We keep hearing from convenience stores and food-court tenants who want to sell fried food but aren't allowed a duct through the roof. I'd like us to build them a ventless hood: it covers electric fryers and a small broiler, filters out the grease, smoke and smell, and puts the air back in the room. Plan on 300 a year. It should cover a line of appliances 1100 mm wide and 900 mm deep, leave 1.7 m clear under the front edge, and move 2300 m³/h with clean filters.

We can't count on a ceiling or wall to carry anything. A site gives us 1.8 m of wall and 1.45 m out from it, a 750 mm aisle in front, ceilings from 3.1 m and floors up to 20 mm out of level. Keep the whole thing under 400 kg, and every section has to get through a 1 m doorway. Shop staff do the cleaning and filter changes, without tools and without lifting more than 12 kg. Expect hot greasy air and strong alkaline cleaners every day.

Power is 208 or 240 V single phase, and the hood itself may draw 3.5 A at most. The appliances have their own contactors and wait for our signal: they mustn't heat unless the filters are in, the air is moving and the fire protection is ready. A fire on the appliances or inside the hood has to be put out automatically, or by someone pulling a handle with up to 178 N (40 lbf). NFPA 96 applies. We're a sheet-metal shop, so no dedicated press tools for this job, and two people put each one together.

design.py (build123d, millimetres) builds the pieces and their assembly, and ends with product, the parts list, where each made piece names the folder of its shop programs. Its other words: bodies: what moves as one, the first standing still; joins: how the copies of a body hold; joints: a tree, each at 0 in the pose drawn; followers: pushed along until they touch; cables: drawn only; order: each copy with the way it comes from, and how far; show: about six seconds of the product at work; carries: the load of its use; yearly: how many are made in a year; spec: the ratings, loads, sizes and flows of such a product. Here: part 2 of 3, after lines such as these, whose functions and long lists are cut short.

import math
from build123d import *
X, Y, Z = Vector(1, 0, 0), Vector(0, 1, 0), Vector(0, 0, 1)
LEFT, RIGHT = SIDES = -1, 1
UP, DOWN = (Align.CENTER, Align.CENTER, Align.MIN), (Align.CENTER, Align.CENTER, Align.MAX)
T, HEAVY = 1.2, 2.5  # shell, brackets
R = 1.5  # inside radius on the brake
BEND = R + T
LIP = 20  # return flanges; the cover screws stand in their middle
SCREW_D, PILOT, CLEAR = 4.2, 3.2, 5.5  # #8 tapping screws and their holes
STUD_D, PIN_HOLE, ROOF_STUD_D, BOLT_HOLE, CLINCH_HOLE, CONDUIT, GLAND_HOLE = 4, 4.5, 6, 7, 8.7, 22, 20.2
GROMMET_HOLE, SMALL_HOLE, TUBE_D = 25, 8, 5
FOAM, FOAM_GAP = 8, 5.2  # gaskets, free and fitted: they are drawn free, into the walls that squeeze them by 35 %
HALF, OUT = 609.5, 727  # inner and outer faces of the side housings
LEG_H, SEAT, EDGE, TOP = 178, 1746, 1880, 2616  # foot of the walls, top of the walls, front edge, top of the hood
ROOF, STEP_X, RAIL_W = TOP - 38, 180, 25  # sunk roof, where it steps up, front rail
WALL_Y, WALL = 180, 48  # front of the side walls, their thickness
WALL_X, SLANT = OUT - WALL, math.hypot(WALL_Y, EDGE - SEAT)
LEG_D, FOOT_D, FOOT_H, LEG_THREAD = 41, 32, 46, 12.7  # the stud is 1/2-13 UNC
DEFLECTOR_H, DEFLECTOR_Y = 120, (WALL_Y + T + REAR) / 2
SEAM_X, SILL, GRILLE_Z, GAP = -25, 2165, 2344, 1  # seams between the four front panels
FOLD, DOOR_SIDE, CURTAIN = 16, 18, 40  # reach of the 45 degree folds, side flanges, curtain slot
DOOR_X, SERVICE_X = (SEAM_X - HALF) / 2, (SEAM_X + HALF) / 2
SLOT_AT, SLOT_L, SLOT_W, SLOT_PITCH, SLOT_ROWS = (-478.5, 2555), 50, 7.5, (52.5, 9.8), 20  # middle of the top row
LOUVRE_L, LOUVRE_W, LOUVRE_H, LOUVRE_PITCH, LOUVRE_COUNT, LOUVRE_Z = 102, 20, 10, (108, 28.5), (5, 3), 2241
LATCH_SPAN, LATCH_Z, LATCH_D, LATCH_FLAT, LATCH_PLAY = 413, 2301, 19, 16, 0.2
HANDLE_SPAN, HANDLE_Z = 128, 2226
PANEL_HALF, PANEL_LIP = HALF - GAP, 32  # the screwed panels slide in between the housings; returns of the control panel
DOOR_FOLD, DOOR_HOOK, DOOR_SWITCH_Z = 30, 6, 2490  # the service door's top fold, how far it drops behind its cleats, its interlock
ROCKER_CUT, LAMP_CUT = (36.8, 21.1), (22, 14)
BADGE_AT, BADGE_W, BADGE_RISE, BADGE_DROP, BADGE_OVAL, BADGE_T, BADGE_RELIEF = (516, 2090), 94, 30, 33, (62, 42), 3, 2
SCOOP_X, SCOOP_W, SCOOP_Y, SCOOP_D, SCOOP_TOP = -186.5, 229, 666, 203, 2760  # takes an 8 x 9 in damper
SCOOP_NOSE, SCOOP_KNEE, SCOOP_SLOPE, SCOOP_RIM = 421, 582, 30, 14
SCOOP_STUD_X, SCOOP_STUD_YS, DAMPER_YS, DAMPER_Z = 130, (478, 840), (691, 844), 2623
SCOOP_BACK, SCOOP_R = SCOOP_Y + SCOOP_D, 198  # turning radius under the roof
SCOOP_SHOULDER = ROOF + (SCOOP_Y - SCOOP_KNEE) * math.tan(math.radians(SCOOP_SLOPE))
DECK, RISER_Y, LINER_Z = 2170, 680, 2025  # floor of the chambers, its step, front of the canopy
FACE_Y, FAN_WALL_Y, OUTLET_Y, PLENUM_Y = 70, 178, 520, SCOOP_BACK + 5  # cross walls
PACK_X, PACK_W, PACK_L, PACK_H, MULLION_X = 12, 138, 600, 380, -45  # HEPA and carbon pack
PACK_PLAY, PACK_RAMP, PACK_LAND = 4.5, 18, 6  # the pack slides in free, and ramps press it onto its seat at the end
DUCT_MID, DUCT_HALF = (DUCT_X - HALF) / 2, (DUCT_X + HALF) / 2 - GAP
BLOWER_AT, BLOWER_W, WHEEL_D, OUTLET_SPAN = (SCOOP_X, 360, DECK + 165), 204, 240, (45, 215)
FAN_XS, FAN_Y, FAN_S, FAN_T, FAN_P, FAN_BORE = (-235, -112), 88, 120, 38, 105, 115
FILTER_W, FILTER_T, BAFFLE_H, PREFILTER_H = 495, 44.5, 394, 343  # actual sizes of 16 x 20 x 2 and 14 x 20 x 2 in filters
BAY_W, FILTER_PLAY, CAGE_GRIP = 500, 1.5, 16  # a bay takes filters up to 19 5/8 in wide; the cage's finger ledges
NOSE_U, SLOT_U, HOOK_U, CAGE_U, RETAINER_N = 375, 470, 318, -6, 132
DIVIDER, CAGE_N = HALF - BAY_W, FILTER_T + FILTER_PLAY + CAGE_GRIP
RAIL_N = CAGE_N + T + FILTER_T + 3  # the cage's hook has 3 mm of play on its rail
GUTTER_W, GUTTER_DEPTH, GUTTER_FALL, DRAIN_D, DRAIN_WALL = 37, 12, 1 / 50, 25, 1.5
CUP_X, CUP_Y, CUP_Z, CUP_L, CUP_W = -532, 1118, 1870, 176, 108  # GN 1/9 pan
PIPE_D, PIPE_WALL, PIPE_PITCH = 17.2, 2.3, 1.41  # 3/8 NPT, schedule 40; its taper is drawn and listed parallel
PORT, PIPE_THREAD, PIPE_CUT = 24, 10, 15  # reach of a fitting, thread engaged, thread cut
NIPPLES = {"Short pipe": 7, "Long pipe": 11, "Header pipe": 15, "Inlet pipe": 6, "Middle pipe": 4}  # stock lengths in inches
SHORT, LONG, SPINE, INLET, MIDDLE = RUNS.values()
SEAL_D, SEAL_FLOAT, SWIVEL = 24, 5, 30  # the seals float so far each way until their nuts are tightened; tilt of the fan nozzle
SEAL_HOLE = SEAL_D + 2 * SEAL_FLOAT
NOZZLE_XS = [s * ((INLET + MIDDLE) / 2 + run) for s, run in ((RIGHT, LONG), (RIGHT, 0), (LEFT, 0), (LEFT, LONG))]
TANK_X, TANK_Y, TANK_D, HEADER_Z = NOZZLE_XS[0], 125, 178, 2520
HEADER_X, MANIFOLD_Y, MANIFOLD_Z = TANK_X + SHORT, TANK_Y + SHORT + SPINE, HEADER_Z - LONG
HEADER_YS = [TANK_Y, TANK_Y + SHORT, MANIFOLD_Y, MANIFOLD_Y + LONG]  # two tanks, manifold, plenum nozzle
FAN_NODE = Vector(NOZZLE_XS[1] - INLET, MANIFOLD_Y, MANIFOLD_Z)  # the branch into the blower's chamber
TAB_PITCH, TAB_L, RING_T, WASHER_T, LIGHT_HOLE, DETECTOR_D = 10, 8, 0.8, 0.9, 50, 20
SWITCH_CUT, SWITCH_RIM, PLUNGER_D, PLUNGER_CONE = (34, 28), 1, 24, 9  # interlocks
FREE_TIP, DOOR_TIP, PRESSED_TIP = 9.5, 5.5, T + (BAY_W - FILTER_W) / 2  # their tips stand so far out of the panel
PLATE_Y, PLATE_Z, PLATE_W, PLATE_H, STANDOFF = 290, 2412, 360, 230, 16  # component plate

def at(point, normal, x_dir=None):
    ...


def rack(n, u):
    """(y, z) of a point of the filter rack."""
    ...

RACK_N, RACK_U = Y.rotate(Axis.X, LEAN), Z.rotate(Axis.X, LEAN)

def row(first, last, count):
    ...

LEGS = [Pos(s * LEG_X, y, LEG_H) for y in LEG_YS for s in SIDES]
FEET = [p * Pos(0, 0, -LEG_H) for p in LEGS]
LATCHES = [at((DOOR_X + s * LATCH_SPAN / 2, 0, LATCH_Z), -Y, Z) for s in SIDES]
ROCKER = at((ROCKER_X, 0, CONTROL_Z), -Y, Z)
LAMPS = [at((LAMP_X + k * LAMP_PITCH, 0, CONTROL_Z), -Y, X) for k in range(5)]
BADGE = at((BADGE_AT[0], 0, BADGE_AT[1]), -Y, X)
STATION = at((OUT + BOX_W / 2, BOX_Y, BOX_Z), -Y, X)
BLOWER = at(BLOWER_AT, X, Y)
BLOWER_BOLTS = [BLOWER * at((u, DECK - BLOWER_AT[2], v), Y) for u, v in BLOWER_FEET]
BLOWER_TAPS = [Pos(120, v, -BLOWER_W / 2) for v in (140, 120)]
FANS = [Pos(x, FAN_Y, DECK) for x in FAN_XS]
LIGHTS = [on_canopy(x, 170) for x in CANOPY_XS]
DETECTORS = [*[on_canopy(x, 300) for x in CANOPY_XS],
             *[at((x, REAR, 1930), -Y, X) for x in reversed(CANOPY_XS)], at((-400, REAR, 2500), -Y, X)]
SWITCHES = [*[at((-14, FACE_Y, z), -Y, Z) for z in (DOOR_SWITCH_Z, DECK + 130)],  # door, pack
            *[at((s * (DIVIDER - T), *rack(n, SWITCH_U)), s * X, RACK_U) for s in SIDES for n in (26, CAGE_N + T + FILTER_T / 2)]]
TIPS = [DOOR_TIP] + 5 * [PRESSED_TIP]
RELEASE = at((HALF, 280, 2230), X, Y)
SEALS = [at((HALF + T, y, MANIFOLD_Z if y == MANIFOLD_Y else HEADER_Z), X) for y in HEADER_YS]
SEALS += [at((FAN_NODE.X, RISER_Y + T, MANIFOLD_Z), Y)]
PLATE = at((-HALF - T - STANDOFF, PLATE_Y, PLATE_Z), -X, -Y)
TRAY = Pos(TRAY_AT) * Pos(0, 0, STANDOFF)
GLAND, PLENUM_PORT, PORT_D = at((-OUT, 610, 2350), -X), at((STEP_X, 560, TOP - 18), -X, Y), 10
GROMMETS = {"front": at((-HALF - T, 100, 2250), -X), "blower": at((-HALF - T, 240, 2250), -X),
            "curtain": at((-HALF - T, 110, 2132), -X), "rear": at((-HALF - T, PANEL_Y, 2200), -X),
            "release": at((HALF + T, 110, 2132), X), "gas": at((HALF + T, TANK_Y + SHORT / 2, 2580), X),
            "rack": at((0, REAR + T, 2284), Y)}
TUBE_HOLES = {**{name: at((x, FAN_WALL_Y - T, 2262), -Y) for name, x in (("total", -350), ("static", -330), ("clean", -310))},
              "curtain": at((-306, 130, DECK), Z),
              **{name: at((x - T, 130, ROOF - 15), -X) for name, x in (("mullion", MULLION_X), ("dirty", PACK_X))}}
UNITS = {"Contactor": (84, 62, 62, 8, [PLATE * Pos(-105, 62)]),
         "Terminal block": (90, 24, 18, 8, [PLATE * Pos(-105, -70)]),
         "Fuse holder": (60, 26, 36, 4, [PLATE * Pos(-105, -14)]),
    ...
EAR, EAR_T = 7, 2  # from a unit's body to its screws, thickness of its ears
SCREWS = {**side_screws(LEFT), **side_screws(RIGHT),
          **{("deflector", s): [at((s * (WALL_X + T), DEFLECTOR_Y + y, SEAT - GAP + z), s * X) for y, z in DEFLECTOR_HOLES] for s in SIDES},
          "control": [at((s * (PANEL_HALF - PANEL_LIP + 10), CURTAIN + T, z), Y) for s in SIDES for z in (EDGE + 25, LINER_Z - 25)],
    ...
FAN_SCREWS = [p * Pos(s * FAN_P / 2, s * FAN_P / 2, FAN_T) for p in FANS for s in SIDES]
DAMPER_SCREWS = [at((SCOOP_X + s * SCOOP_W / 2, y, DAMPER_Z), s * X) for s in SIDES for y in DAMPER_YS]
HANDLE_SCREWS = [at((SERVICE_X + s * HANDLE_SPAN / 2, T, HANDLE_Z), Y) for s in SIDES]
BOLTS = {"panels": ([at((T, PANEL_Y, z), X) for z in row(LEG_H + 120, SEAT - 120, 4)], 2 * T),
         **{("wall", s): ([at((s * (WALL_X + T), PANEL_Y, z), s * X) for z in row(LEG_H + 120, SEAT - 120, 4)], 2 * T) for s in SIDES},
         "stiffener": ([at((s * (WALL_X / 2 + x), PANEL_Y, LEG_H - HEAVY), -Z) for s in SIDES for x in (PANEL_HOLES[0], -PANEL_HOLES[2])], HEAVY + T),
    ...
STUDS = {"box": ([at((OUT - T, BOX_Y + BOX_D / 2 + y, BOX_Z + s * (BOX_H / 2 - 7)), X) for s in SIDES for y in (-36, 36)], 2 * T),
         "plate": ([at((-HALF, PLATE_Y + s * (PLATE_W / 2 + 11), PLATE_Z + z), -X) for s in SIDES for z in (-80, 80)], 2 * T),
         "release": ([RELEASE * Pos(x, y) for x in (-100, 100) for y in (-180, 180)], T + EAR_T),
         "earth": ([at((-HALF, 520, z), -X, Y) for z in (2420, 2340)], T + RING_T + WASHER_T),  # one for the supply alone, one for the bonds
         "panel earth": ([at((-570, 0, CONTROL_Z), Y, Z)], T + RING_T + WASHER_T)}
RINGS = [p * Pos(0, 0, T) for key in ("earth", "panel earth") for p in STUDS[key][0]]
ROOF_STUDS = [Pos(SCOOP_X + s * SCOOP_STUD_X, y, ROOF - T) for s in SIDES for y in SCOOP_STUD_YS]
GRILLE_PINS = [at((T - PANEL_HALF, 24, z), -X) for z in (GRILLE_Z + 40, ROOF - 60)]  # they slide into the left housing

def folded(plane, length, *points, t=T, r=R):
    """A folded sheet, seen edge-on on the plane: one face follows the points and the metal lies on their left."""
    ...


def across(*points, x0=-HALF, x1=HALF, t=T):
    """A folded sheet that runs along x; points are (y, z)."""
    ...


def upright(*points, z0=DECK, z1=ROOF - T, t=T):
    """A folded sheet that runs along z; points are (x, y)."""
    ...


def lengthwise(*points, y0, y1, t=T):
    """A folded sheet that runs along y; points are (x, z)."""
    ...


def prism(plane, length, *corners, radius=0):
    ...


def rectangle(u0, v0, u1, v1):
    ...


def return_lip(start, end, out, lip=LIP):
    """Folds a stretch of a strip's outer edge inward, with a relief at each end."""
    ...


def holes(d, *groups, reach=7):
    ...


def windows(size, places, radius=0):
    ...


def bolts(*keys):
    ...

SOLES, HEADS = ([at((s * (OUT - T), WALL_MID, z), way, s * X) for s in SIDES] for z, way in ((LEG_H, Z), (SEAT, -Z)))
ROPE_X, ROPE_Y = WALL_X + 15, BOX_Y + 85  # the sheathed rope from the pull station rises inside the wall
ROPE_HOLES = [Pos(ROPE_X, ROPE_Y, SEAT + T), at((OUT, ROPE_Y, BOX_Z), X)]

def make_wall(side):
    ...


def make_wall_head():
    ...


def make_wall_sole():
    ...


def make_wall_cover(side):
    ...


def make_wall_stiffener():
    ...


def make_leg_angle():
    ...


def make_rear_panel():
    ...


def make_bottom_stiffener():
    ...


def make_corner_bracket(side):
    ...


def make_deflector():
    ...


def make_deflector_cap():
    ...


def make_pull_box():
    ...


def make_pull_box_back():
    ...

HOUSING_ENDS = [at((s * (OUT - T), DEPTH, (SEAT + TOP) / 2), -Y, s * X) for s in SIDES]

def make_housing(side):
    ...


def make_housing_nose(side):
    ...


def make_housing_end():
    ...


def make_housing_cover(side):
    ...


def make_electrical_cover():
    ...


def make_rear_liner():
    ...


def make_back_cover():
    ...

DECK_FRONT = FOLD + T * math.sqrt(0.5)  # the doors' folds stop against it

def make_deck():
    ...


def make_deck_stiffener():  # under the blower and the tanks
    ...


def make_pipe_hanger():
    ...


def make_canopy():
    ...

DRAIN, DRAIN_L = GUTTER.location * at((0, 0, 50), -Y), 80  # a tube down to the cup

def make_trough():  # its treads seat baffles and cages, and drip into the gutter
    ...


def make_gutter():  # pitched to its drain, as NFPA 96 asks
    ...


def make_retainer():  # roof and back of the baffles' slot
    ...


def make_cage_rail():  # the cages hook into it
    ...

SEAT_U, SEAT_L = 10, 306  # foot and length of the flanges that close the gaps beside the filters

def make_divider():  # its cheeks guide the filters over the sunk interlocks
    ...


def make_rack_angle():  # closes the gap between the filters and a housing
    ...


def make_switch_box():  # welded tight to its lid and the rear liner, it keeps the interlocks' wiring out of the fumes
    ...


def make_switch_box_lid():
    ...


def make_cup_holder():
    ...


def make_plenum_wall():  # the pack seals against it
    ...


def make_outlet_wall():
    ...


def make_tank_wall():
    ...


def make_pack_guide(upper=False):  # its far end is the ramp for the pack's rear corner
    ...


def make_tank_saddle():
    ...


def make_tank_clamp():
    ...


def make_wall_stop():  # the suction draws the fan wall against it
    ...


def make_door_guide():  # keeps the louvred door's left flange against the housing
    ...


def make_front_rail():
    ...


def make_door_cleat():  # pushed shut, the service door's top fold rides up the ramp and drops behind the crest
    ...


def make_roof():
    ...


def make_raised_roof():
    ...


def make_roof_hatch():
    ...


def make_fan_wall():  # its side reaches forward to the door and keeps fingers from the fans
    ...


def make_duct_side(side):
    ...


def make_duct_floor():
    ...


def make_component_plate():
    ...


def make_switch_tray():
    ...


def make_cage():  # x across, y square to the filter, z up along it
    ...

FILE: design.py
# Front panels. Their top and bottom edges are folded at 45 degrees, so that each door lifts off up and forward.

def front_panel(x0, x1, z0, z1, left, right, top_fold=FOLD, bottom=None):
    """left and right are the side flanges as (outward, back) points; bottom is the depth of a square bottom flange."""
    top = (top_fold, z1 - top_fold) if top_fold else (DOOR_SIDE, z1)
    low = (bottom, z0) if bottom else (FOLD, z0 - FOLD)
    span = dict(z0=z0 + 2 * BEND, z1=z1 - 4 * BEND)
    with BuildPart() as panel:
        add(across(top, (0, z1), (0, z0), low, x0=x0 + BEND, x1=x1 - BEND))
        add(upright(*[(x0 - u, v) for u, v in reversed(left)], (x0, 0), (x0 + 2 * BEND, 0), **span))
        add(upright((x1 - 2 * BEND, 0), (x1, 0), *[(x1 + u, v) for u, v in right], **span))
        if top_fold:
            for x in (x0, x1 - T):
                corner = (2 * BEND, span["z1"]), (CURTAIN, span["z1"]), (CURTAIN, span["z1"] - CURTAIN + 2 * BEND)
                add(prism(Plane.YZ.offset(x), T, *corner), mode=Mode.SUBTRACT)
    return panel.part


def make_control_panel():  # its etched lettering is not drawn
    with BuildPart() as panel:
        add(front_panel(-PANEL_HALF, PANEL_HALF, EDGE, SILL, [(0, CURTAIN)], [(0, CURTAIN)], bottom=CURTAIN))
        for s in SIDES:  # screwed from inside the hood, through the canopy
            return_lip(*[(s * PANEL_HALF, CURTAIN, z) for z in (LINER_Z - 10, EDGE + 12)[::s]], Y, PANEL_LIP)
        windows(ROCKER_CUT, [ROCKER])
        windows(LAMP_CUT, LAMPS, 6)
        holes(PILOT, SCREWS["control"])
        holes(STUD_D, STUDS["panel earth"][0])  # its head is flush with the front
        windows((40, 12), [Pos(x, CURTAIN / 2 + 2, EDGE) for x in row(-HALF + 45, HALF - 45, 24)], 5)  # the air curtain's outlets
    return panel.part


def grille_slots():
    """(x, z) of the slots, by length: every other row is shifted by half a pitch and ends in short slots."""
    (x, z), (dx, dz) = SLOT_AT, SLOT_PITCH
    return {SLOT_L: [(x + k * dx, z - r * dz) for r in range(SLOT_ROWS) for k in ((-1, 0, 1) if r % 2 else row(-1.5, 1.5, 4))],
            SLOT_L - dx / 2: [(x + s * 1.75 * dx, z - r * dz) for r in range(1, SLOT_ROWS, 2) for s in SIDES]}


def make_grille_panel():
    right = [(0, FACE_Y - T), (24, FACE_Y - T)]
    with BuildPart() as panel:
        add(front_panel(-PANEL_HALF, SEAM_X - GAP, GRILLE_Z + GAP, ROOF - T, [(0, CURTAIN)], right, top_fold=0))
        add(prism(Plane.YZ.offset(SEAM_X - 5), 30, *rectangle(DOOR_SIDE + 2, DOOR_SWITCH_Z - 24, FACE_Y, ROOF)), mode=Mode.SUBTRACT)  # for the door's interlock
        with BuildSketch(Plane.XZ):
            for length, places in grille_slots().items():
                with Locations(*places):
                    SlotOverall(length, SLOT_W)
        extrude(amount=-T, mode=Mode.SUBTRACT)
        holes(STUD_D, GRILLE_PINS)
        holes(CLEAR, SCREWS["grille"])
    return panel.part


def louvre():
    with BuildPart() as hood:
        with BuildSketch(Plane.YZ):
            Polygon((-LOUVRE_W / 2, -T), (LOUVRE_W / 2, -T), (LOUVRE_W / 2, 0), (-LOUVRE_W / 2, LOUVRE_H), align=None)
        extrude(amount=LOUVRE_L / 2, both=True)
        with BuildSketch(Plane.XZ):
            with Locations((0, -2 * T)):
                Trapezoid(LOUVRE_L + 4 * T, LOUVRE_H + 3 * T, 45, align=(Align.CENTER, Align.MIN))
        extrude(amount=LOUVRE_W, both=True, mode=Mode.INTERSECT)
    return hood.part


def make_louvred_door():
    hood, room = louvre(), Pos(0, 0, -T) * louvre()
    with BuildPart() as door:
        add(front_panel(GAP - HALF, SEAM_X - GAP, SILL, GRILLE_Z, [(0, DOOR_SIDE)], [(0, DOOR_SIDE)]))
        with Locations(at((DOOR_X, 0, LOUVRE_Z), -Y, X)), GridLocations(*LOUVRE_PITCH, *LOUVRE_COUNT):
            add(hood)
            add(room, mode=Mode.SUBTRACT)
        with BuildSketch(*LATCHES):
            Circle((LATCH_D + LATCH_PLAY) / 2)
            Rectangle(2 * LATCH_D, LATCH_FLAT + LATCH_PLAY, mode=Mode.INTERSECT)
        extrude(amount=-T, mode=Mode.SUBTRACT)
    return door.part


def make_service_door():
    with BuildPart() as door:
        add(front_panel(SEAM_X + GAP, HALF - GAP, SILL + GAP / 2, ROOF - GAP, [(0, DOOR_SIDE)], [(0, DOOR_SIDE)], DOOR_FOLD))
        holes(CLEAR, HANDLE_SCREWS)
    return door.part


def make_door_striker():  # presses the door's interlock
    x, _, z = SWITCHES[0].position
    face = FACE_Y - DOOR_TIP - HEAVY
    with BuildPart() as striker:
        add(upright((x - 10, face), (x + 10, face), (x + 10, T), (x + 40, T), z0=z - LIP, z1=z + LIP, t=HEAVY))
        fillet(striker.edges().filter_by(Axis.Y).group_by(Axis.X)[0], 4)
    return striker.part


def make_badge():  # left blank
    w, shoulder = BADGE_W / 2, 12
    with BuildPart() as badge:
        with BuildSketch():
            with BuildLine():
                ThreePointArc((w, shoulder), (0, BADGE_RISE), (-w, shoulder))
                RadiusArc((-w, shoulder), (0, -BADGE_DROP), -BADGE_W)
                RadiusArc((0, -BADGE_DROP), (w, shoulder), -BADGE_W)
            make_face()
        extrude(amount=BADGE_T)
        with BuildSketch(Plane.XY.offset(BADGE_T)):
            add(oval(*BADGE_OVAL))
        extrude(amount=BADGE_RELIEF)
    return badge.part


def oval(length, width):
    """A draughtsman's oval of four arcs."""
    a, b = length / 2, width / 2
    small = 0.75 * b
    big = (b * b + (a - small) ** 2 - small ** 2) / (2 * (b - small))
    x, y, _ = Vector(a - small, 0) + Vector(a - small, big - b).normalized() * small
    with BuildSketch() as shape:
        with BuildLine():
            for s in SIDES:
                ThreePointArc((s * x, -y), (s * a, 0), (s * x, y))
                ThreePointArc((-x, s * y), (0, s * b), (x, s * y))
        make_face()
    return shape.sketch


# Top discharge scoop, drawn about its middle plane

def make_scoop_cheek():
    mouth, floor, kink = OUTLET_Y + T, ROOF - SCOOP_R, SCOOP_RIM * math.tan(math.radians(SCOOP_SLOPE / 2))
    with BuildPart() as cheek:
        with BuildSketch(Plane.YZ):
            with BuildLine():
                Polyline((SCOOP_BACK, ROOF), (SCOOP_BACK, SCOOP_TOP), (SCOOP_Y, SCOOP_TOP), (SCOOP_Y, SCOOP_SHOULDER + SCOOP_RIM + 2),
                         (SCOOP_KNEE - kink, ROOF + SCOOP_RIM), (SCOOP_NOSE, ROOF + SCOOP_RIM), (SCOOP_NOSE, ROOF), (mouth, ROOF),
                         (mouth, floor), (SCOOP_BACK - SCOOP_R, floor))
                RadiusArc((SCOOP_BACK - SCOOP_R, floor), (SCOOP_BACK, ROOF), -SCOOP_R)
            make_face()
        extrude(amount=T / 2, both=True)
        holes(CLEAR, [at((0, y, DAMPER_Z), X) for y in DAMPER_YS])
    return cheek.part


def scoop_sheet(y, *points, r=R):
    half = SCOOP_W / 2 - T
    with BuildPart() as sheet:
        add(folded(Plane.YZ.offset(-half), 2 * half, *points, r=r))
        holes(5, [at((s * (half - 12), y, SCOOP_TOP - 18), Y) for s in SIDES])
    return sheet.part


def make_scoop_front():
    return scoop_sheet(SCOOP_Y, (SCOOP_NOSE, ROOF), (SCOOP_KNEE, ROOF), (SCOOP_Y + T, SCOOP_SHOULDER), (SCOOP_Y + T, SCOOP_TOP))


def make_scoop_back():
    return scoop_sheet(SCOOP_BACK, (OUTLET_Y + T, ROOF - SCOOP_R), (SCOOP_BACK, ROOF - SCOOP_R), (SCOOP_BACK, SCOOP_TOP), r=SCOOP_R - T)


SCOOP_MID = sum(SCOOP_STUD_YS) / 2

def make_scoop_angle():
    half = SCOOP_MID - SCOOP_NOSE
    with BuildPart() as angle:
        add(lengthwise((0, SCOOP_RIM), (0, 0), (26, 0), y0=-half, y1=half))
        chamfer(angle.edges().filter_by(Axis.Z).group_by(Axis.X)[-1], 14)
        holes(BOLT_HOLE, [Pos(SCOOP_STUD_X - SCOOP_W / 2, y - SCOOP_MID) for y in SCOOP_STUD_YS])
    return angle.part

def make_pipe(length, d=PIPE_D, wall=PIPE_WALL):
    with BuildPart() as pipe:
        with BuildSketch():
            Circle(d / 2)
            Circle(d / 2 - wall, mode=Mode.SUBTRACT)
        extrude(amount=length)
    return pipe.part


# Bought parts, modelled by their outsides

def turned(*profile):
    """A round part from its (radius, z) outline."""
    with BuildPart() as part:
        with BuildSketch(Plane.XZ):
            Polygon(*profile, align=None)
        revolve(axis=Axis.Z)
    return part.part


def hexagon(flats, z0, z1, bore=0):
    with BuildPart() as part:
        with BuildSketch(Plane.XY.offset(z0)):
            RegularPolygon(flats / 2, 6, major_radius=False)
            if bore:
                Circle(bore / 2, mode=Mode.SUBTRACT)
        extrude(amount=z1 - z0)
    return part.part


def tabs(count, z, place=Pos()):
    """A row of 6.3 mm push-on terminals that stand flat to flat on the face at z."""
    with Locations(place * Pos(0, 0, z)), GridLocations(TAB_PITCH, 1, count, 1):
        Box(0.8, 6.3, TAB_L, align=UP if z > 0 else DOWN)


def make_screw(length, d=SCREW_D, pointed=True):
    tip = [(0.4, -length), (d / 2, 3.4 - length)] if pointed else [(d / 2 - 0.45, -length), (d / 2, 0.5 - length)]
    with BuildPart() as screw:
        add(turned((0, -length), *tip, (d / 2, 0), (4, 0), (4, 1.8), (2.6, 3.2), (0, 3.2)))
        with Locations((0, 0, 3.2)), PolarLocations(0, 2, angular_range=180):
            Box(4.2, 1, 3.6, mode=Mode.SUBTRACT)
    return screw.part


def make_bolt():
    with BuildPart() as bolt:
        add([turned((0, -16), (2.3, -16), (3, -15), (3, 0), (7.1, 0), (7.1, 1.1), (5, 2), (0, 2)), hexagon(10, 0, 6.6)])
    return bolt.part


def make_flange_nut(d, flats, flange, height):
    with BuildPart() as nut:
        add([turned((d / 2, 0), (flange / 2, 0), (flange / 2, 1), (d / 2, 2)), hexagon(flats, 0, height, d)])
    return nut.part


def make_clinch_nut():
    return turned((3, 4), (5.5, 4), (5.5, 0), (CLINCH_HOLE / 2, 0), (CLINCH_HOLE / 2, -0.9), (3, -0.9))


RING_SLEEVE = at((7.8, 0, 2.5), X)


def make_ring_terminal():
    with BuildPart() as terminal:
        with BuildSketch():
            Circle(4.25)
            Rectangle(9, 3.4, align=(Align.MIN, Align.CENTER))
            Circle(2.15, mode=Mode.SUBTRACT)
        extrude(amount=RING_T)
        with Locations(RING_SLEEVE):
            Cylinder(2.45, 10.5, align=UP)
            Cylinder(1.3, 10.5, align=UP, mode=Mode.SUBTRACT)
    return terminal.part


def make_lock_washer():
    return turned((2.05, 0), (3.8, 0), (3.8, WASHER_T), (2.05, WASHER_T))


def make_stud(d, length):
    return turned((0, 0), (d / 2, 0), (d / 2, length - 0.5), (d / 2 - 0.5, length), (0, length))


LEG_L = LEG_H - FOOT_H


def make_leg():
    r, bore = LEG_D / 2, FOOT_D / 2
    return turned((0, 22), (LEG_THREAD / 2, 22), (LEG_THREAD / 2, 0), (r, 0), (r, 6 - LEG_L), (bore + 1, -LEG_L), (bore, -LEG_L), (bore, -55), (0, -55))


def make_foot():
    with BuildPart() as foot:
        add(hexagon(28, 0, 16))
        add(turned((0, 0), (13, 0), (FOOT_D / 2, 2), (FOOT_D / 2, 16), (0, 16)), mode=Mode.INTERSECT)
        with Locations((0, 0, 16)):
            Cylinder(FOOT_D / 2, 75, align=UP)
    return foot.part


def make_handle():
    end = HANDLE_SPAN / 2 + 8
    with BuildPart() as handle:
        with BuildSketch(Plane.XZ):
            with BuildLine():
                ThreePointArc((-end, 6), (0, 28), (end, 6))
                Polyline((end, 6), (end, 0), (end - 16, 0), (end - 16, 9))
                ThreePointArc((end - 16, 9), (0, 23), (16 - end, 9))
                Polyline((16 - end, 9), (16 - end, 0), (-end, 0), (-end, 6))
            make_face()
        extrude(amount=7, both=True)
        holes(4, [Pos(s * HANDLE_SPAN / 2, 0) for s in SIDES], reach=8)
    return handle.part


LATCH_GRIP = DECK_FRONT + 0.8  # the cams turn up behind the grille panel's fold


def make_latch_barrel():
    with BuildPart() as barrel:
        add(turned((7.1, 3), (12, 3), (14, 1.5), (14, 0), (LATCH_D / 2, 0), (LATCH_D / 2, 0.2 - LATCH_GRIP), (7.1, 0.2 - LATCH_GRIP)))
        with Locations(*[(0, s * (LATCH_FLAT / 2 + 2), 0) for s in SIDES]):
            Box(LATCH_D, 4, LATCH_GRIP, align=DOWN, mode=Mode.SUBTRACT)
    return barrel.part


def make_latch_plug():
    with BuildPart() as plug:
        add(turned((0, 4), (7, 4), (7, -LATCH_GRIP), (0, -LATCH_GRIP)))
        with Locations((0, 0, 4)):
            Box(14, 2, 5, mode=Mode.SUBTRACT)
        with Locations((0, 0, -LATCH_GRIP)):
            Box(8, 8, 2, align=DOWN)
    return plug.part


def make_latch_cam():
    with BuildPart() as cam:
        add(prism(Plane.XY.offset(-LATCH_GRIP), -2, *rectangle(-8, -8, 38, 8), radius=4))
        Box(8, 8, 3 * LATCH_GRIP, mode=Mode.SUBTRACT)
    return cam.part


def snap_body(cut, bezel, depth, panel, radius=0.3):
    """A body that snaps into a cut-out: rim, shank, and a barb at each end."""
    w, h = cut[0] / 2 - 0.1, cut[1] / 2 - 0.1
    with BuildPart() as body:
        add(prism(Plane.XY, bezel, *rectangle(-w - 2.5, -h - 2, w + 2.5, h + 2), radius=radius + 1))
        add(prism(Plane.XY, -depth, *rectangle(-w, -h, w, h), radius=radius))
        for s in SIDES:
            add(prism(Plane.XZ.offset(-1), 2, (s * (w - 1), -panel), (s * (w + 0.6), -panel), (s * (w - 1), -panel - 10)))
    return body.part


def make_rocker_body():
    with BuildPart() as body:
        add(snap_body(ROCKER_CUT, 2.5, 20, T))
        with Locations((0, 0, -6)):
            Box(33, 18, 10, align=UP, mode=Mode.SUBTRACT)
        holes(2.1, [at((0, 0, 0), Y)], reach=10)
        tabs(4, -20)
    return body.part


def make_rocker():
    with BuildPart() as rocker:
        add(prism(Plane.XZ.offset(-8.8), 17.6, (-15, -2), (15, -2), (15, 3.5), (0, 4.5), (-15, 8)))
        Cylinder(1, 19.8, rotation=(90, 0, 0))
    return rocker.part


def make_lamp():
    with BuildPart() as lamp:
        add(snap_body(LAMP_CUT, 0.1, 24, T, 6))
        with BuildSketch():
            Ellipse(13.6, 10)
        extrude(amount=1.2)
        tabs(2, -24)
    return lamp.part


def make_switch_body():
    with BuildPart() as body:
        add(snap_body(SWITCH_CUT, SWITCH_RIM, 24, T))
        holes(PLUNGER_D + 0.2, [Pos()], reach=18)
        tabs(2, -24)
    return body.part


def make_switch_plunger():  # a filter rides up its cone from any side
    return turned((0, 0), (0.75, 0), (PLUNGER_D / 2, -PLUNGER_CONE), (PLUNGER_D / 2, -18), (0, -18))


TUBE_PORTS = 14, -14  # high and low side of a pressure switch


def make_unit(name):
    length, width, height, count, _ = UNITS[name]
    with BuildPart() as unit:
        with BuildSketch():
            RectangleRounded(length + 4 * EAR - 4, 14, 4)
        extrude(amount=EAR_T)
        with BuildSketch():
            RectangleRounded(length, width, width / 2 - 1 if name in ("Pressure switch", "Buzzer") else 3)
        extrude(amount=height)
        if name == "Pressure switch":
            with Locations(*[(0, y, height) for y in TUBE_PORTS]):
                Cylinder(2, TAB_L, align=UP)
        holes(CLEAR, [Pos(s * (length / 2 + EAR), 0) for s in SIDES])
        tabs(count, height)
    return unit.part


def make_light():
    r = LIGHT_HOLE / 2 - 0.1
    with BuildPart() as light:
        add(turned((0, 6), (r - 4, 6), (r + 7, 3), (r + 7, 0), (r, 0), (r, -30), (0, -30)))
        tabs(2, -30)
    return light.part


DETECTOR_TABS = {"in": Pos(0, -TAB_PITCH / 2), "out": Pos(0, TAB_PITCH / 2)}  # each pole is bridged inside, so a terminal that comes off opens the loop


def make_detector():
    with BuildPart() as detector:
        add([turned((0, 85), (8, 85), (8, 0), (DETECTOR_D / 2, 0), (DETECTOR_D / 2, -12), (0, -12)), hexagon(27, 0, 8)])
        for pair in DETECTOR_TABS.values():
            tabs(2, -12, pair)
    return detector.part


def make_grommet(hole, bore, rim):
    r, lip = hole / 2, (hole - bore) / 4
    return turned((bore / 2, 2), (rim / 2, 2), (rim / 2, 0), (r, 0), (r, -T), (r + lip, -T), (r - 0.5, -T - 3), (bore / 2, -T - 3))


def make_gland():
    with BuildPart() as gland:
        add([turned((5.5, -8), (10, -8), (10, 0), (12, 0), (12, 22), (8, 27), (5.5, 27)), hexagon(25, 0, 6.5, 11)])
    return gland.part


def make_plenum_port():
    with BuildPart() as port:
        add([turned((0, -8), (PORT_D / 2, -8), (PORT_D / 2, 0), (6, 0), (6, 24), (0, 24)), hexagon(16, 0, 5)])
        with Locations(at((0, 0, 18), -X)):
            Cylinder(3, 20, align=UP)
    return port.part


FAN_TABS = Pos(0, (FAN_S + FAN_BORE) / 4)


def make_fan_frame():
    with BuildPart() as frame:
        with BuildSketch(Plane.XY, Plane.XY.offset(FAN_T - 5)):
            RectangleRounded(FAN_S, FAN_S, 6)
        extrude(amount=5)
        Cylinder(FAN_S / 2 - 0.2, FAN_T, align=UP)
        holes(FAN_BORE, [Pos()], reach=FAN_T)
        holes(4.3, GridLocations(FAN_P, FAN_P, 2, 2).local_locations, reach=FAN_T)
        Cylinder(32, 5, align=UP)
        with PolarLocations(FAN_BORE / 2 - 13, 3):
            Box(28, 5, 5, align=UP)
        add(turned((0, 5), (4, 5), (4, 25), (0, 25)))
        with BuildSketch(Plane.XY.offset(FAN_T)):  # finger guard
            for r in row(FAN_BORE / 2 - 6, 12, 6):
                Circle(r)
                Circle(r - 1.6, mode=Mode.SUBTRACT)
            with PolarLocations(0, 3, angular_range=180):
                Rectangle(FAN_S - 1, 1.6)
        extrude(amount=1.6)
        tabs(3, FAN_T, FAN_TABS)
    return frame.part


def make_fan_rotor():
    with BuildPart() as rotor:
        add(turned((4.05, 5.4), (32, 5.4), (32, FAN_T - 1), (0, FAN_T - 1), (0, 25.2), (4.05, 25.2)))
        with PolarLocations(41, 5), Locations((0, 0, FAN_T / 2 + 2)):
            Box(27, 36, 1.5, rotation=(40, 0, 0))
    return rotor.part


def scroll_outline(inset):
    low, high = OUTLET_SPAN
    mouth, shift, belly, small = OUTLET_Y - BLOWER_AT[1] - FOAM_GAP - 2 + 2 * inset, 15, -150, 125
    top, bottom = (shift, high - inset), (shift, belly + inset)
    tongue = shift + math.sqrt((small - inset) ** 2 - (low + inset - belly - small) ** 2), low + inset
    with BuildSketch() as outline:
        with BuildLine():
            TangentArc(top, bottom, tangent=-X)
            TangentArc(bottom, tongue, tangent=X)
            Polyline(top, (mouth, high - inset), (mouth, low + inset), tongue)
        make_face()
    return outline.sketch


def outlet_frame(start, thick):
    low, high = OUTLET_SPAN
    with BuildPart() as frame:
        with BuildSketch(Plane.YZ.offset(OUTLET_Y - BLOWER_AT[1] + start)), Locations(((low + high) / 2, 0)):
            Rectangle(high - low + 24, BLOWER_W + 20)
            Rectangle(high - low - 2, BLOWER_W - 2, mode=Mode.SUBTRACT)
        extrude(amount=thick)
    return frame.part


MOTOR_END = -BLOWER_W / 2 - 180


def make_blower_scroll():
    floor, half = DECK - BLOWER_AT[2], BLOWER_W / 2
    with BuildPart() as scroll:
        extrude(scroll_outline(0), amount=half, both=True)
        for s in SIDES:
            add(prism(Plane.XY.offset(s * (half - 1)), s * 3, (-115, floor), (115, floor), (80, -105), (-80, -105)))
            add(prism(Plane.XY.offset(s * half), s * 25, *rectangle(-115, floor, 115, floor + EAR_T)))
        extrude(scroll_outline(1), amount=half - 1, both=True, mode=Mode.SUBTRACT)
        add(outlet_frame(-FOAM_GAP - 2, 2))
        for tap, reach in zip(BLOWER_TAPS, (60, 1)):  # a pitot tube, and a tap flush with the wall
            add(tap * turned((0, reach), (2, reach), (2, -10), (0, -10)))
            holes(2, [tap], reach=56)
        holes(2, [BLOWER_TAPS[0] * at((-2, 0, 54), X)], reach=2)  # its mouth faces the stream
        holes(WHEEL_D - 40, [Pos(0, 0, half)])
        holes(20, [Pos(0, 0, -half)])
        holes(BOLT_HOLE, [BLOWER.inverse() * p for p in BLOWER_BOLTS])
    return scroll.part


def make_blower_motor():
    face = -BLOWER_W / 2 - 11
    with BuildPart() as motor:
        add(turned((6.4, face), (66, face), (71.5, face - 10), (71.5, MOTOR_END + 10), (62, MOTOR_END), (0, MOTOR_END), (0, face - 60), (6.4, face - 60)))
        with Locations((0, 0, face)), PolarLocations(50, 4, 45):
            Cylinder(6, 11, align=UP)
        add(Pos(-60, -64, -200) * turned((0, -35), (17.5, -35), (17.5, 35), (0, 35)))  # run capacitor
        tabs(3, MOTOR_END)
    return motor.part


def make_blower_wheel():
    r, half = WHEEL_D / 2, BLOWER_W / 2 - 8
    with BuildPart() as wheel:
        add(turned((0, -half - 78), (6.35, -half - 78), (6.35, -half), (r, -half), (r, 2 - half), (18, 2 - half), (18, 25 - half), (0, 25 - half)))
        add(turned((r - 20, half), (r, half), (r, half - 2), (r - 20, half - 2)))
        with PolarLocations(r - 11, 30):
            Box(20, 1, 2 * half - 2, rotation=(0, 0, -30))
    return wheel.part


DAMPER_HOLES = [at((s * (SCOOP_W / 2 - T), y - SCOOP_Y - SCOOP_D / 2, 0), -s * X) for s in SIDES for y in DAMPER_YS]


def make_damper():
    w, d, h = SCOOP_W - 2 * T - 3, SCOOP_D - 2 * T - 3, 120  # sold undersize
    with BuildPart() as damper:
        add(prism(Plane.XY.offset(-12), h, *rectangle(-w / 2, -d / 2, w / 2, d / 2), radius=1))
        Box(w - 2, d - 2, 2 * h, mode=Mode.SUBTRACT)
        with BuildSketch(Plane.XY.offset(30), Plane.XY.offset(80)):  # the curtain's guides
            Rectangle(w - 1, d - 1)
            Rectangle(w - 22, d - 22, mode=Mode.SUBTRACT)
        extrude(amount=1)
        with Locations((0, 12 - d / 2, 55.5)):  # the folded curtain behind its fusible link
            Box(w - 4, 23, 49)
        with Locations(*DAMPER_HOLES):  # rivet nuts
            Cylinder(3.5, 6, align=UP)
        holes(4, DAMPER_HOLES)
    return damper.part


def filter_frame(width, height, thick, border):
    """x across, y the way of the air, z up."""
    with BuildPart() as frame:
        add(prism(Plane.YZ.offset(-width / 2), width, *rectangle(0, 0, thick, height), radius=2))
        with Locations((0, 0, height / 2)):
            Box(width - 2 * border, 3 * thick, height - 2 * border, mode=Mode.SUBTRACT)
    return frame.part


def make_baffle():
    pitch = 76
    with BuildPart() as baffle:
        add(filter_frame(FILTER_W, BAFFLE_H, FILTER_T, 18))
        for count, face, legs in ((6, 0, 24), (5, FILTER_T, 20)):  # two rows of channels that face each other
            vane = upright((-26, legs), (-26, face), (26, face), (26, legs), z0=10, z1=BAFFLE_H - 10) if face == 0 else \
                upright((26, legs), (26, face), (-26, face), (-26, legs), z0=10, z1=BAFFLE_H - 10)
            with GridLocations(pitch, 1, count, 1):
                add(vane)
    return baffle.part


def make_pleated(width, height, thick, border):
    with BuildPart() as media:
        add(filter_frame(width, height, thick, border))
        with Locations((0, thick / 2, height / 2)), GridLocations(22, 1, int((width - 2 * border) / 22), 1):
            Box(2, thick - 6, height - border, rotation=(0, 0, math.degrees(math.atan(18 / thick))))
    return media.part


def make_pack():
    with BuildPart() as pack:
        add(Pos(PACK_W, PACK_L / 2) * Rot(0, 0, 90) * make_pleated(PACK_L, PACK_H, PACK_W - FOAM_GAP, 25))
        add(prism(Plane.XZ, PRESSED_TIP, *rectangle(-6, 0, PACK_W + 14, PACK_H + 10)))  # front plate
        shoe, land = PACK_W + PACK_PLAY, 5 + PACK_LAND  # the wedge that rides onto the guides' near ends
        add(prism(Plane.XY, PACK_H, (PACK_W - 2, 0), (shoe, 0), (shoe, land), (PACK_W, land + PACK_RAMP), (PACK_W - 2, land + PACK_RAMP)))
        add(prism(Plane.XZ.offset(PRESSED_TIP), 2, *rectangle(-35, 110, 20, 150)))  # the tab that presses the interlock
        add(prism(Plane.YZ.offset(PACK_W / 2), 10, (-2, 130), (-30, 130), (-30, 250), (-2, 250), (-2, 244), (-24, 244), (-24, 136), (-2, 136)))
    return pack.part


def make_pack_gasket():
    with BuildPart() as gasket:
        with BuildSketch(Plane.YZ.offset(FOAM_GAP)), Locations((PACK_L / 2, PACK_H / 2)):
            Rectangle(PACK_L - 20, PACK_H - 16)
            Rectangle(PACK_L - 40, PACK_H - 36, mode=Mode.SUBTRACT)
        extrude(amount=-FOAM)
    return gasket.part


def make_cup():
    with BuildPart() as cup:
        with BuildSketch():
            RectangleRounded(CUP_W - 20, CUP_L - 20, 14)
        extrude(amount=-64, taper=3)
        with BuildSketch():
            RectangleRounded(CUP_W, CUP_L, 8)
        extrude(amount=1)
        with BuildSketch(Plane.XY.offset(1)):
            RectangleRounded(CUP_W - 21.6, CUP_L - 21.6, 13.2)
        extrude(amount=-64, taper=3, mode=Mode.SUBTRACT)
    return cup.part


def ports(*ways):
    """Female 3/8 NPT ports that meet at the origin."""
    places = [at((0, 0, 0), way) for way in ways]
    with Locations(*places):
        add(turned((0, -12), (12, -12), (12, PORT), (0, PORT)))
    with Locations(*places):
        add(turned((0, -6), (6, -6), (6, PORT - PIPE_THREAD - 1), (PIPE_D / 2, PORT - PIPE_THREAD - 1), (PIPE_D / 2, PORT), (0, PORT)), mode=Mode.SUBTRACT)


def make_fitting(*ways):
    with BuildPart() as fitting:
        ports(*ways)
    return fitting.part


def nozzle_ball(tilt=0):
    return Pos(0, 0, -18) * Rot(0, tilt, 0)


def make_nozzle(tilt=0):
    with BuildPart() as nozzle:
        add(turned((0, -14), (7, -14), (7, -8), (0, -8)))
        with Locations(nozzle_ball(tilt)) as swivel:
            Sphere(8)
            add([hexagon(20, -18, -4), turned((0, -32), (5, -32), (8, -26), (8, -18), (0, -18))])
        ports(Z)
        holes(3, [Pos(0, 0, -9)], reach=10)
        holes(3, [swivel.locations[0] * Pos(0, 0, -16)], reach=17)
    return nozzle.part


def make_nozzle_cap():  # stretched over the tip, it keeps grease out until the agent blows it off; its strap is not drawn
    return turned((0, -32), (7.8, -32), (7.8, -19), (9.3, -19), (9.3, -33.5), (0, -33.5))


def seal_flange(bore):
    return turned((bore / 2, 0), (SEAL_HOLE / 2 + SEAL_FLOAT + 2, 0), (SEAL_HOLE / 2 + SEAL_FLOAT + 2, 2), (bore / 2, 2))


def make_seal():
    with BuildPart() as seal:
        add([turned((PIPE_D / 2, 0), (SEAL_D / 2, 0), (SEAL_D / 2, -12), (PIPE_D / 2, -12)), seal_flange(PIPE_D), hexagon(32, 0, 20, PIPE_D)])
    return seal.part


def make_seal_nut():
    with BuildPart() as nut:
        add([seal_flange(SEAL_D), hexagon(32, 0, 8, SEAL_D)])
    return nut.part


def make_tank():
    r, valve = TANK_D / 2, HEADER_Z - DECK
    with BuildPart() as tank:
        add(turned((0, -valve), (r, -valve), (r, -95), (18, -60), (18, -20), (12, -14), (12, 22), (4, 22), (4, 32), (0, 32)))
        ports(X)
        add(turned((0, 2 - valve), (r - 2, 2 - valve), (r - 2, -96), (5, -56), (5, 0), (0, 0)), mode=Mode.SUBTRACT)
    return tank.part


RELEASE_GAS, RELEASE_TABS = Pos(-55, 170, 30), Pos(30, 110)
RELEASE_ROPE, STATION_ROPE = Pos(ROPE_Y - RELEASE.position.Y, 5, ROPE_X - HALF - T), Pos(0, 0, -44)  # ends of the rope's sheath


def make_release():
    with BuildPart() as release:
        add(prism(Plane.XY, EAR_T, *rectangle(-112, -192, 112, 192), radius=5))
        add(prism(Plane.XY, 90, *rectangle(-20, 20, 105, 160), radius=4))  # spring, solenoid and switches
        add(RELEASE_ROPE * Rot(-90, 0, 0) * turned((0, 0), (5, 0), (5, 15), (0, 15)))  # ferrule for the sheath
        add(prism(Plane.XY, 60, *rectangle(-80, 50, -15, 150), radius=4))  # puncture pin and regulator
        add(at((-55, 50, 34), -Y) * turned((0, 0), (12, 0), (12, 20), (30, 45), (30, 200), (15, 215), (0, 215)))  # gas cartridge
        add(RELEASE_GAS * Rot(90, 0, 0) * turned((0, 0), (6, 0), (6, 22), (0, 22)))
        holes(CLEAR, [RELEASE.inverse() * p for p in STUDS["release"][0]])
        tabs(8, 90, RELEASE_TABS)
    return release.part


def make_station():
    with BuildPart() as station:
        add(turned((4.1, 0), (56, 0), (56, 4), (16, 4), (16, 14), (4.1, 14)))
        add(turned((8.2, 0), (10.5, 0), (10.5, -32), (5, -32), (5, -44), (1, -44), (1, -29), (8.2, -29)))  # barrel, with the ferrule for the sheath
        for s in SIDES:  # guards beside the ring
            add(prism(Plane.YZ.offset(s * 42), s * 5, (-30, 4), (30, 4), (12, 26), (-30, 26), radius=1.5))
        holes(CLEAR, [STATION.inverse() * p for p in SCREWS["station"]])
    return station.part


def make_station_ring():
    with BuildPart() as ring:
        add(turned((0, 26), (16, 26), (16, 24), (20, 24), (20, 14), (4, 14), (4, -25), (8, -25), (8, -28), (0, -28)))
        with BuildSketch(Plane.XY.offset(16)):
            with BuildLine():
                Polyline((40, -34), (40, 7), (-40, 7), (-40, -34))
                ThreePointArc((-40, -34), (0, -43), (40, -34))
            make_face()
            with Locations((0, -20)):
                RectangleRounded(66, 28, 8, mode=Mode.SUBTRACT)
        extrude(amount=6)
    return ring.part

# Pipework
NODES = [Vector(HEADER_X, y, HEADER_Z) for y in HEADER_YS]
DROP_NODE = Vector(HEADER_X, MANIFOLD_Y, MANIFOLD_Z)
MANIFOLD = [Vector(x, MANIFOLD_Y, MANIFOLD_Z) for x in NOZZLE_XS]

PIPE_RUNS = {"Short pipe": [(NODES[0], Y), *[(p, -X) for p in (*NODES[:2], DROP_NODE, NODES[3])], *[(p, -Z) for p in MANIFOLD], (FAN_NODE, -Y)],
             "Long pipe": [(NODES[2], Y), (NODES[2], -Z), (MANIFOLD[0], -X), (MANIFOLD[2], -X)],
             "Header pipe": [(NODES[1], Y)], "Inlet pipe": [(MANIFOLD[1], -X)], "Middle pipe": [(FAN_NODE, -X)]}
TEES = [at(NODES[1], -X, Y), at(NODES[2], -Z, Y), *[at(p, -Z, X) for p in MANIFOLD[:3]], at(FAN_NODE, -Y, X)]
ELBOWS = [at(NODES[0], -X, Y), at(NODES[3], -X, -Y), at(DROP_NODE, -X, Z), at(MANIFOLD[3], -Z, X)]
NOZZLES = [at(NODES[3] - X * SHORT, X), *[Pos(p - Z * SHORT) for p in MANIFOLD]]  # the plenum's, and four over the appliances
FAN_NOZZLE = at(FAN_NODE - Y * SHORT, Y, X - Z * 2)  # swivelled up and to the left, into the blower's inlet
CAPS = [*[p * nozzle_ball() for p in NOZZLES], FAN_NOZZLE * nozzle_ball(SWIVEL)]
FILTER_X = DIVIDER + BAY_W / 2


def in_rack(side, n, u):
    return at((side * FILTER_X, *rack(n, u)), RACK_U, X)


def pipes(name):
    return copies(make_pipe(25.4 * NIPPLES[name]), [at(p + way * (PORT - PIPE_THREAD), way) for p, way in PIPE_RUNS[name]])


def under(places, grip):
    """Places of the nuts behind a stack."""
    return [p * Pos(0, 0, -grip) * Rot(180, 0, 0) for p in places]


def copies(part, places):
    return [p * part for p in places]


def turn(side):
    return Rot(0, 0, 0 if side == RIGHT else 180)


if __name__ == "__main__":
    assembly = Compound(children=[
        make_wall(LEFT),  # Left wall-1
        make_wall(RIGHT),  # Right wall-1
        make_wall_cover(LEFT),  # Left wall cover-1
        make_wall_cover(RIGHT),  # Right wall cover-1
        *copies(make_wall_stiffener(), [Pos(s * (WALL_X + T), 700, (SEAT + LEG_H) / 2) * turn(s) for s in SIDES]),  # Wall stiffener
        *copies(make_wall_head(), HEADS),  # Wall head
        *copies(make_wall_sole(), SOLES),  # Wall sole
        *copies(make_leg_angle(), SOLES),  # Leg angle
        *copies(make_rear_panel(), [Pos(s * WALL_X / 2, 0) for s in SIDES]),  # Rear panel
        make_bottom_stiffener(),  # Bottom stiffener-1
        make_corner_bracket(LEFT),  # Left corner bracket-1
        make_corner_bracket(RIGHT),  # Right corner bracket-1
        *copies(make_deflector(), [Pos(s * WALL_X, DEFLECTOR_Y, SEAT - GAP) * turn(-s) for s in SIDES]),  # Deflector
        *copies(make_deflector_cap(), [Pos(s * WALL_X, WALL_Y + T / 2, SEAT - GAP) * turn(-s) for s in SIDES]),  # Deflector cap
        *copies(hexagon(19, 0, 10, LEG_THREAD), [p * Pos(0, 0, T + HEAVY) for p in LEGS]),  # Weld nut
        *copies(make_leg(), [*LEGS[:2], *[p * Pos(0, 0, -HEAVY) for p in LEGS[2:]]]),  # Leg
        *copies(make_foot(), FEET),  # Foot
        make_pull_box(),  # Pull box-1
        make_pull_box_back(),  # Pull box back-1
        STATION * make_station(),  # Pull station-1
        STATION * make_station_ring(),  # Pull ring-1
        make_housing(LEFT),  # Left housing-1
        make_housing(RIGHT),  # Right housing-1
        make_housing_nose(LEFT),  # Left housing nose-1
        make_housing_nose(RIGHT),  # Right housing nose-1
        *copies(make_housing_end(), HOUSING_ENDS),  # Housing end
        make_housing_cover(LEFT),  # Left housing cover-1
        make_housing_cover(RIGHT),  # Right housing cover-1
        make_electrical_cover(),  # Electrical cover-1
        make_rear_liner(),  # Rear liner-1
        make_back_cover(),  # Back cover-1
        make_deck(),  # Deck-1
        at((0, BLOWER_AT[1], DECK - T - STANDOFF), -Z, Y) * make_deck_stiffener(),  # Deck stiffener-1
        *copies(make_pipe_hanger(), [Pos(x - 60, RISER_Y + T, MANIFOLD_Z) for x in NOZZLE_XS[1:3]]),  # Pipe hanger
        make_canopy(),  # Canopy-1
        make_trough(),  # Trough-1
        make_gutter(),  # Gutter-1
        DRAIN * make_pipe(DRAIN_L, DRAIN_D, DRAIN_WALL),  # Drain tube-1
        make_retainer(),  # Retainer-1
        make_cage_rail(),  # Cage rail-1
        make_divider(),  # Divider-1
        make_switch_box(),  # Switch box-1
        make_switch_box_lid(),  # Switch box lid-1
        *copies(make_rack_angle(), [at((s * HALF, *rack(RAIL_N, SEAT_U + SEAT_L / 2)), s * RACK_U, s * X) for s in SIDES]),  # Rack angle
        Pos(CUP_X, 0) * make_cup_holder(),  # Cup holder-1
        make_plenum_wall(),  # Plenum wall-1
        make_outlet_wall(),  # Outlet wall-1
        make_tank_wall(),  # Tank wall-1
        Pos(PACK_X + PACK_W, FACE_Y, DECK) * make_pack_guide(),  # Pack guide-1
        Pos(PACK_X + PACK_W, FACE_Y, ROOF - T) * make_pack_guide(upper=True),  # Upper pack guide-1
        make_tank_saddle(),  # Tank saddle-1
        make_tank_clamp(),  # Tank clamp-1
        *copies(make_wall_stop(), [at((-HALF, FAN_WALL_Y, 2265), X, -Z), at((-270, FAN_WALL_Y, ROOF - T), -Z, -X)]),  # Wall stop
        make_door_guide(),  # Door guide-1
        make_front_rail(),  # Front rail-1
        *copies(make_door_cleat(), [Pos(x, 0) for x in (235, 550)]),  # Door cleat
        make_roof(),  # Roof-1
        make_raised_roof(),  # Raised roof-1
        make_roof_hatch(),  # Roof hatch-1
        make_fan_wall(),  # Fan wall-1
        Pos(DUCT_MID, 0) * make_duct_side(LEFT),  # Left duct side-1
        Pos(DUCT_MID, 0) * make_duct_side(RIGHT),  # Right duct side-1
        Pos(DUCT_MID, 0) * make_duct_floor(),  # Duct floor-1
        *copies(make_scoop_cheek(), [Pos(SCOOP_X + s * (SCOOP_W - T) / 2, 0) for s in SIDES]),  # Scoop cheek
        Pos(SCOOP_X, 0) * make_scoop_front(),  # Scoop front-1
        Pos(SCOOP_X, 0) * make_scoop_back(),  # Scoop back-1
        *copies(make_scoop_angle(), [Pos(SCOOP_X + s * SCOOP_W / 2, SCOOP_MID, ROOF) * turn(s) for s in SIDES]),  # Scoop angle
        Pos(SCOOP_X, SCOOP_Y + SCOOP_D / 2, DAMPER_Z) * make_damper(),  # Fire damper-1
        make_control_panel(),  # Control panel-1
        BADGE * make_badge(),  # Badge-1
        ROCKER * make_rocker_body(),  # Power switch-1
        ROCKER * make_rocker(),  # Rocker-1
        *copies(make_lamp(), LAMPS),  # Indicator lamp
        make_grille_panel(),  # Grille panel-1
        make_louvred_door(),  # Louvred door-1
        *copies(make_latch_barrel(), LATCHES),  # Latch barrel
        *copies(make_latch_plug(), LATCHES),  # Latch plug
        *copies(make_latch_cam(), LATCHES),  # Latch cam
        *copies(hexagon(22, 0, 3, LATCH_D), under(LATCHES, T)),  # Latch nut
        make_service_door(),  # Service door-1
        make_door_striker(),  # Door striker-1
        at((SERVICE_X, 0, HANDLE_Z), -Y, X) * make_handle(),  # Handle-1
        *copies(make_screw(8, 4, False), HANDLE_SCREWS + DAMPER_SCREWS),  # Machine screw
        *copies(make_baffle(), [in_rack(s, 0, 0) for s in SIDES]),  # Baffle filter
        *copies(make_cage(), [in_rack(s, CAGE_N, CAGE_U) for s in SIDES]),  # Cage
        *copies(make_pleated(FILTER_W, PREFILTER_H, FILTER_T, 15), [in_rack(s, CAGE_N + T, CAGE_U + T) for s in SIDES]),  # Prefilter
        Pos(PACK_X, FACE_Y, DECK) * make_pack(),  # Filter pack-1
        Pos(PACK_X, FACE_Y, DECK) * make_pack_gasket(),  # Pack gasket-1
        Pos(CUP_X, CUP_Y, CUP_Z) * make_cup(),  # Grease cup-1
        BLOWER * make_blower_scroll(),  # Blower scroll-1
        BLOWER * make_blower_motor(),  # Blower motor-1
        BLOWER * make_blower_wheel(),  # Blower wheel-1
        BLOWER * outlet_frame(-FOAM_GAP, FOAM),  # Blower gasket-1
        *copies(make_bolt(), [p * Pos(0, 0, EAR_T) for p in BLOWER_BOLTS]),  # Blower bolt
        *copies(make_clinch_nut(), under(BLOWER_BOLTS, T)),  # Clinch nut
        *copies(make_fan_frame(), FANS),  # Fan frame
        *copies(make_fan_rotor(), FANS),  # Fan rotor
        *copies(make_screw(45), FAN_SCREWS),  # Fan screw
        *copies(make_light(), LIGHTS),  # Light
        *copies(hexagon(58, 0, 5, LIGHT_HOLE - 0.2), under(LIGHTS, T)),  # Light nut
        *copies(make_detector(), DETECTORS),  # Heat detector
        *copies(hexagon(26, 0, 5, DETECTOR_D), under(DETECTORS, T)),  # Detector nut
        *copies(make_switch_body(), SWITCHES),  # Interlock switch
        *copies(make_switch_plunger(), [p * Pos(0, 0, tip) for p, tip in zip(SWITCHES, TIPS)]),  # Interlock plunger
        PLATE * make_component_plate(),  # Component plate-1
        TRAY * make_switch_tray(),  # Switch tray-1
        *copies(make_unit("Contactor"), UNITS["Contactor"][4]),  # Contactor
        *copies(make_unit("Terminal block"), UNITS["Terminal block"][4]),  # Terminal block
        *copies(make_unit("Fuse holder"), UNITS["Fuse holder"][4]),  # Fuse holder
        *copies(make_unit("Fire fuse holder"), UNITS["Fire fuse holder"][4]),  # Fire fuse holder
        *copies(make_unit("Motor relay"), UNITS["Motor relay"][4]),  # Motor relay
        *copies(make_unit("Lighting transformer"), UNITS["Lighting transformer"][4]),  # Lighting transformer
        *copies(make_unit("Detection transformer"), UNITS["Detection transformer"][4]),  # Detection transformer
        *copies(make_unit("Alarm relay"), UNITS["Alarm relay"][4]),  # Alarm relay
        *copies(make_unit("End of line relay"), UNITS["End of line relay"][4]),  # End of line relay
        *copies(make_unit("Airflow relay"), UNITS["Airflow relay"][4]),  # Airflow relay
        *copies(make_unit("Pressure switch"), UNITS["Pressure switch"][4]),  # Pressure switch
        *copies(make_unit("Delay relay"), UNITS["Delay relay"][4]),  # Delay relay
        *copies(make_unit("Buzzer"), UNITS["Buzzer"][4]),  # Buzzer
        *copies(make_ring_terminal(), RINGS),  # Ring terminal
        *copies(make_lock_washer(), [p * Pos(0, 0, RING_T) for p in RINGS]),  # Lock washer
        *copies(make_grommet(GROMMET_HOLE, 19, 31), [*GROMMETS.values(), ROPE_HOLES[1]]),  # Grommet
        *copies(make_grommet(SMALL_HOLE, TUBE_D, 12), [*TUBE_HOLES.values(), ROPE_HOLES[0]]),  # Small grommet
        PLENUM_PORT * make_plenum_port(),  # Plenum port-1
        *copies(hexagon(14, 0, 4, PORT_D), under([PLENUM_PORT], T)),  # Port nut
        GLAND * make_gland(),  # Cable gland-1
        *copies(hexagon(26, 0, 6, 20), under([GLAND], T)),  # Gland nut
        *copies(make_tank(), [Pos(p - X * SHORT) for p in NODES[:2]]),  # Agent tank
        RELEASE * Pos(0, 0, T) * make_release(),  # Release-1
        *pipes("Short pipe"),  # Short pipe
        *pipes("Long pipe"),  # Long pipe
        *pipes("Header pipe"),  # Header pipe
        *pipes("Inlet pipe"),  # Inlet pipe
        *pipes("Middle pipe"),  # Middle pipe
        *copies(make_fitting(X, -X, Z), TEES),  # Tee
        *copies(make_fitting(X, Z), ELBOWS),  # Elbow
        *copies(make_nozzle(), NOZZLES),  # Nozzle
        FAN_NOZZLE * make_nozzle(SWIVEL),  # Fan nozzle-1
        *copies(make_nozzle_cap(), CAPS),  # Nozzle cap
        *copies(make_seal(), SEALS),  # Bulkhead seal
        *copies(make_seal_nut(), under(SEALS, T)),  # Seal nut
        *copies(make_screw(9.5), [p for group in SCREWS.values() for p in group]),  # Screw
        *copies(make_bolt(), bolts(*BOLTS)),  # Bolt
        *copies(make_flange_nut(6, 10, 14.2, 6), [p for places, grip in BOLTS.values() for p in under(places, grip)]),  # Nut
        *copies(make_stud(STUD_D, 10), [p for places, _ in STUDS.values() for p in places]),  # Stud
        *copies(make_flange_nut(STUD_D, 7, 10, 4.6), [p * Pos(0, 0, grip) for places, grip in STUDS.values() for p in places]),  # Stud nut
        *copies(make_stud(STUD_D, 10), GRILLE_PINS),  # Grille pin
        *copies(make_stud(ROOF_STUD_D, 30), ROOF_STUDS),  # Roof stud
        *copies(make_flange_nut(6, 10, 14.2, 6), [p * Pos(0, 0, 2 * T) for p in ROOF_STUDS]),  # Scoop nut
    ])
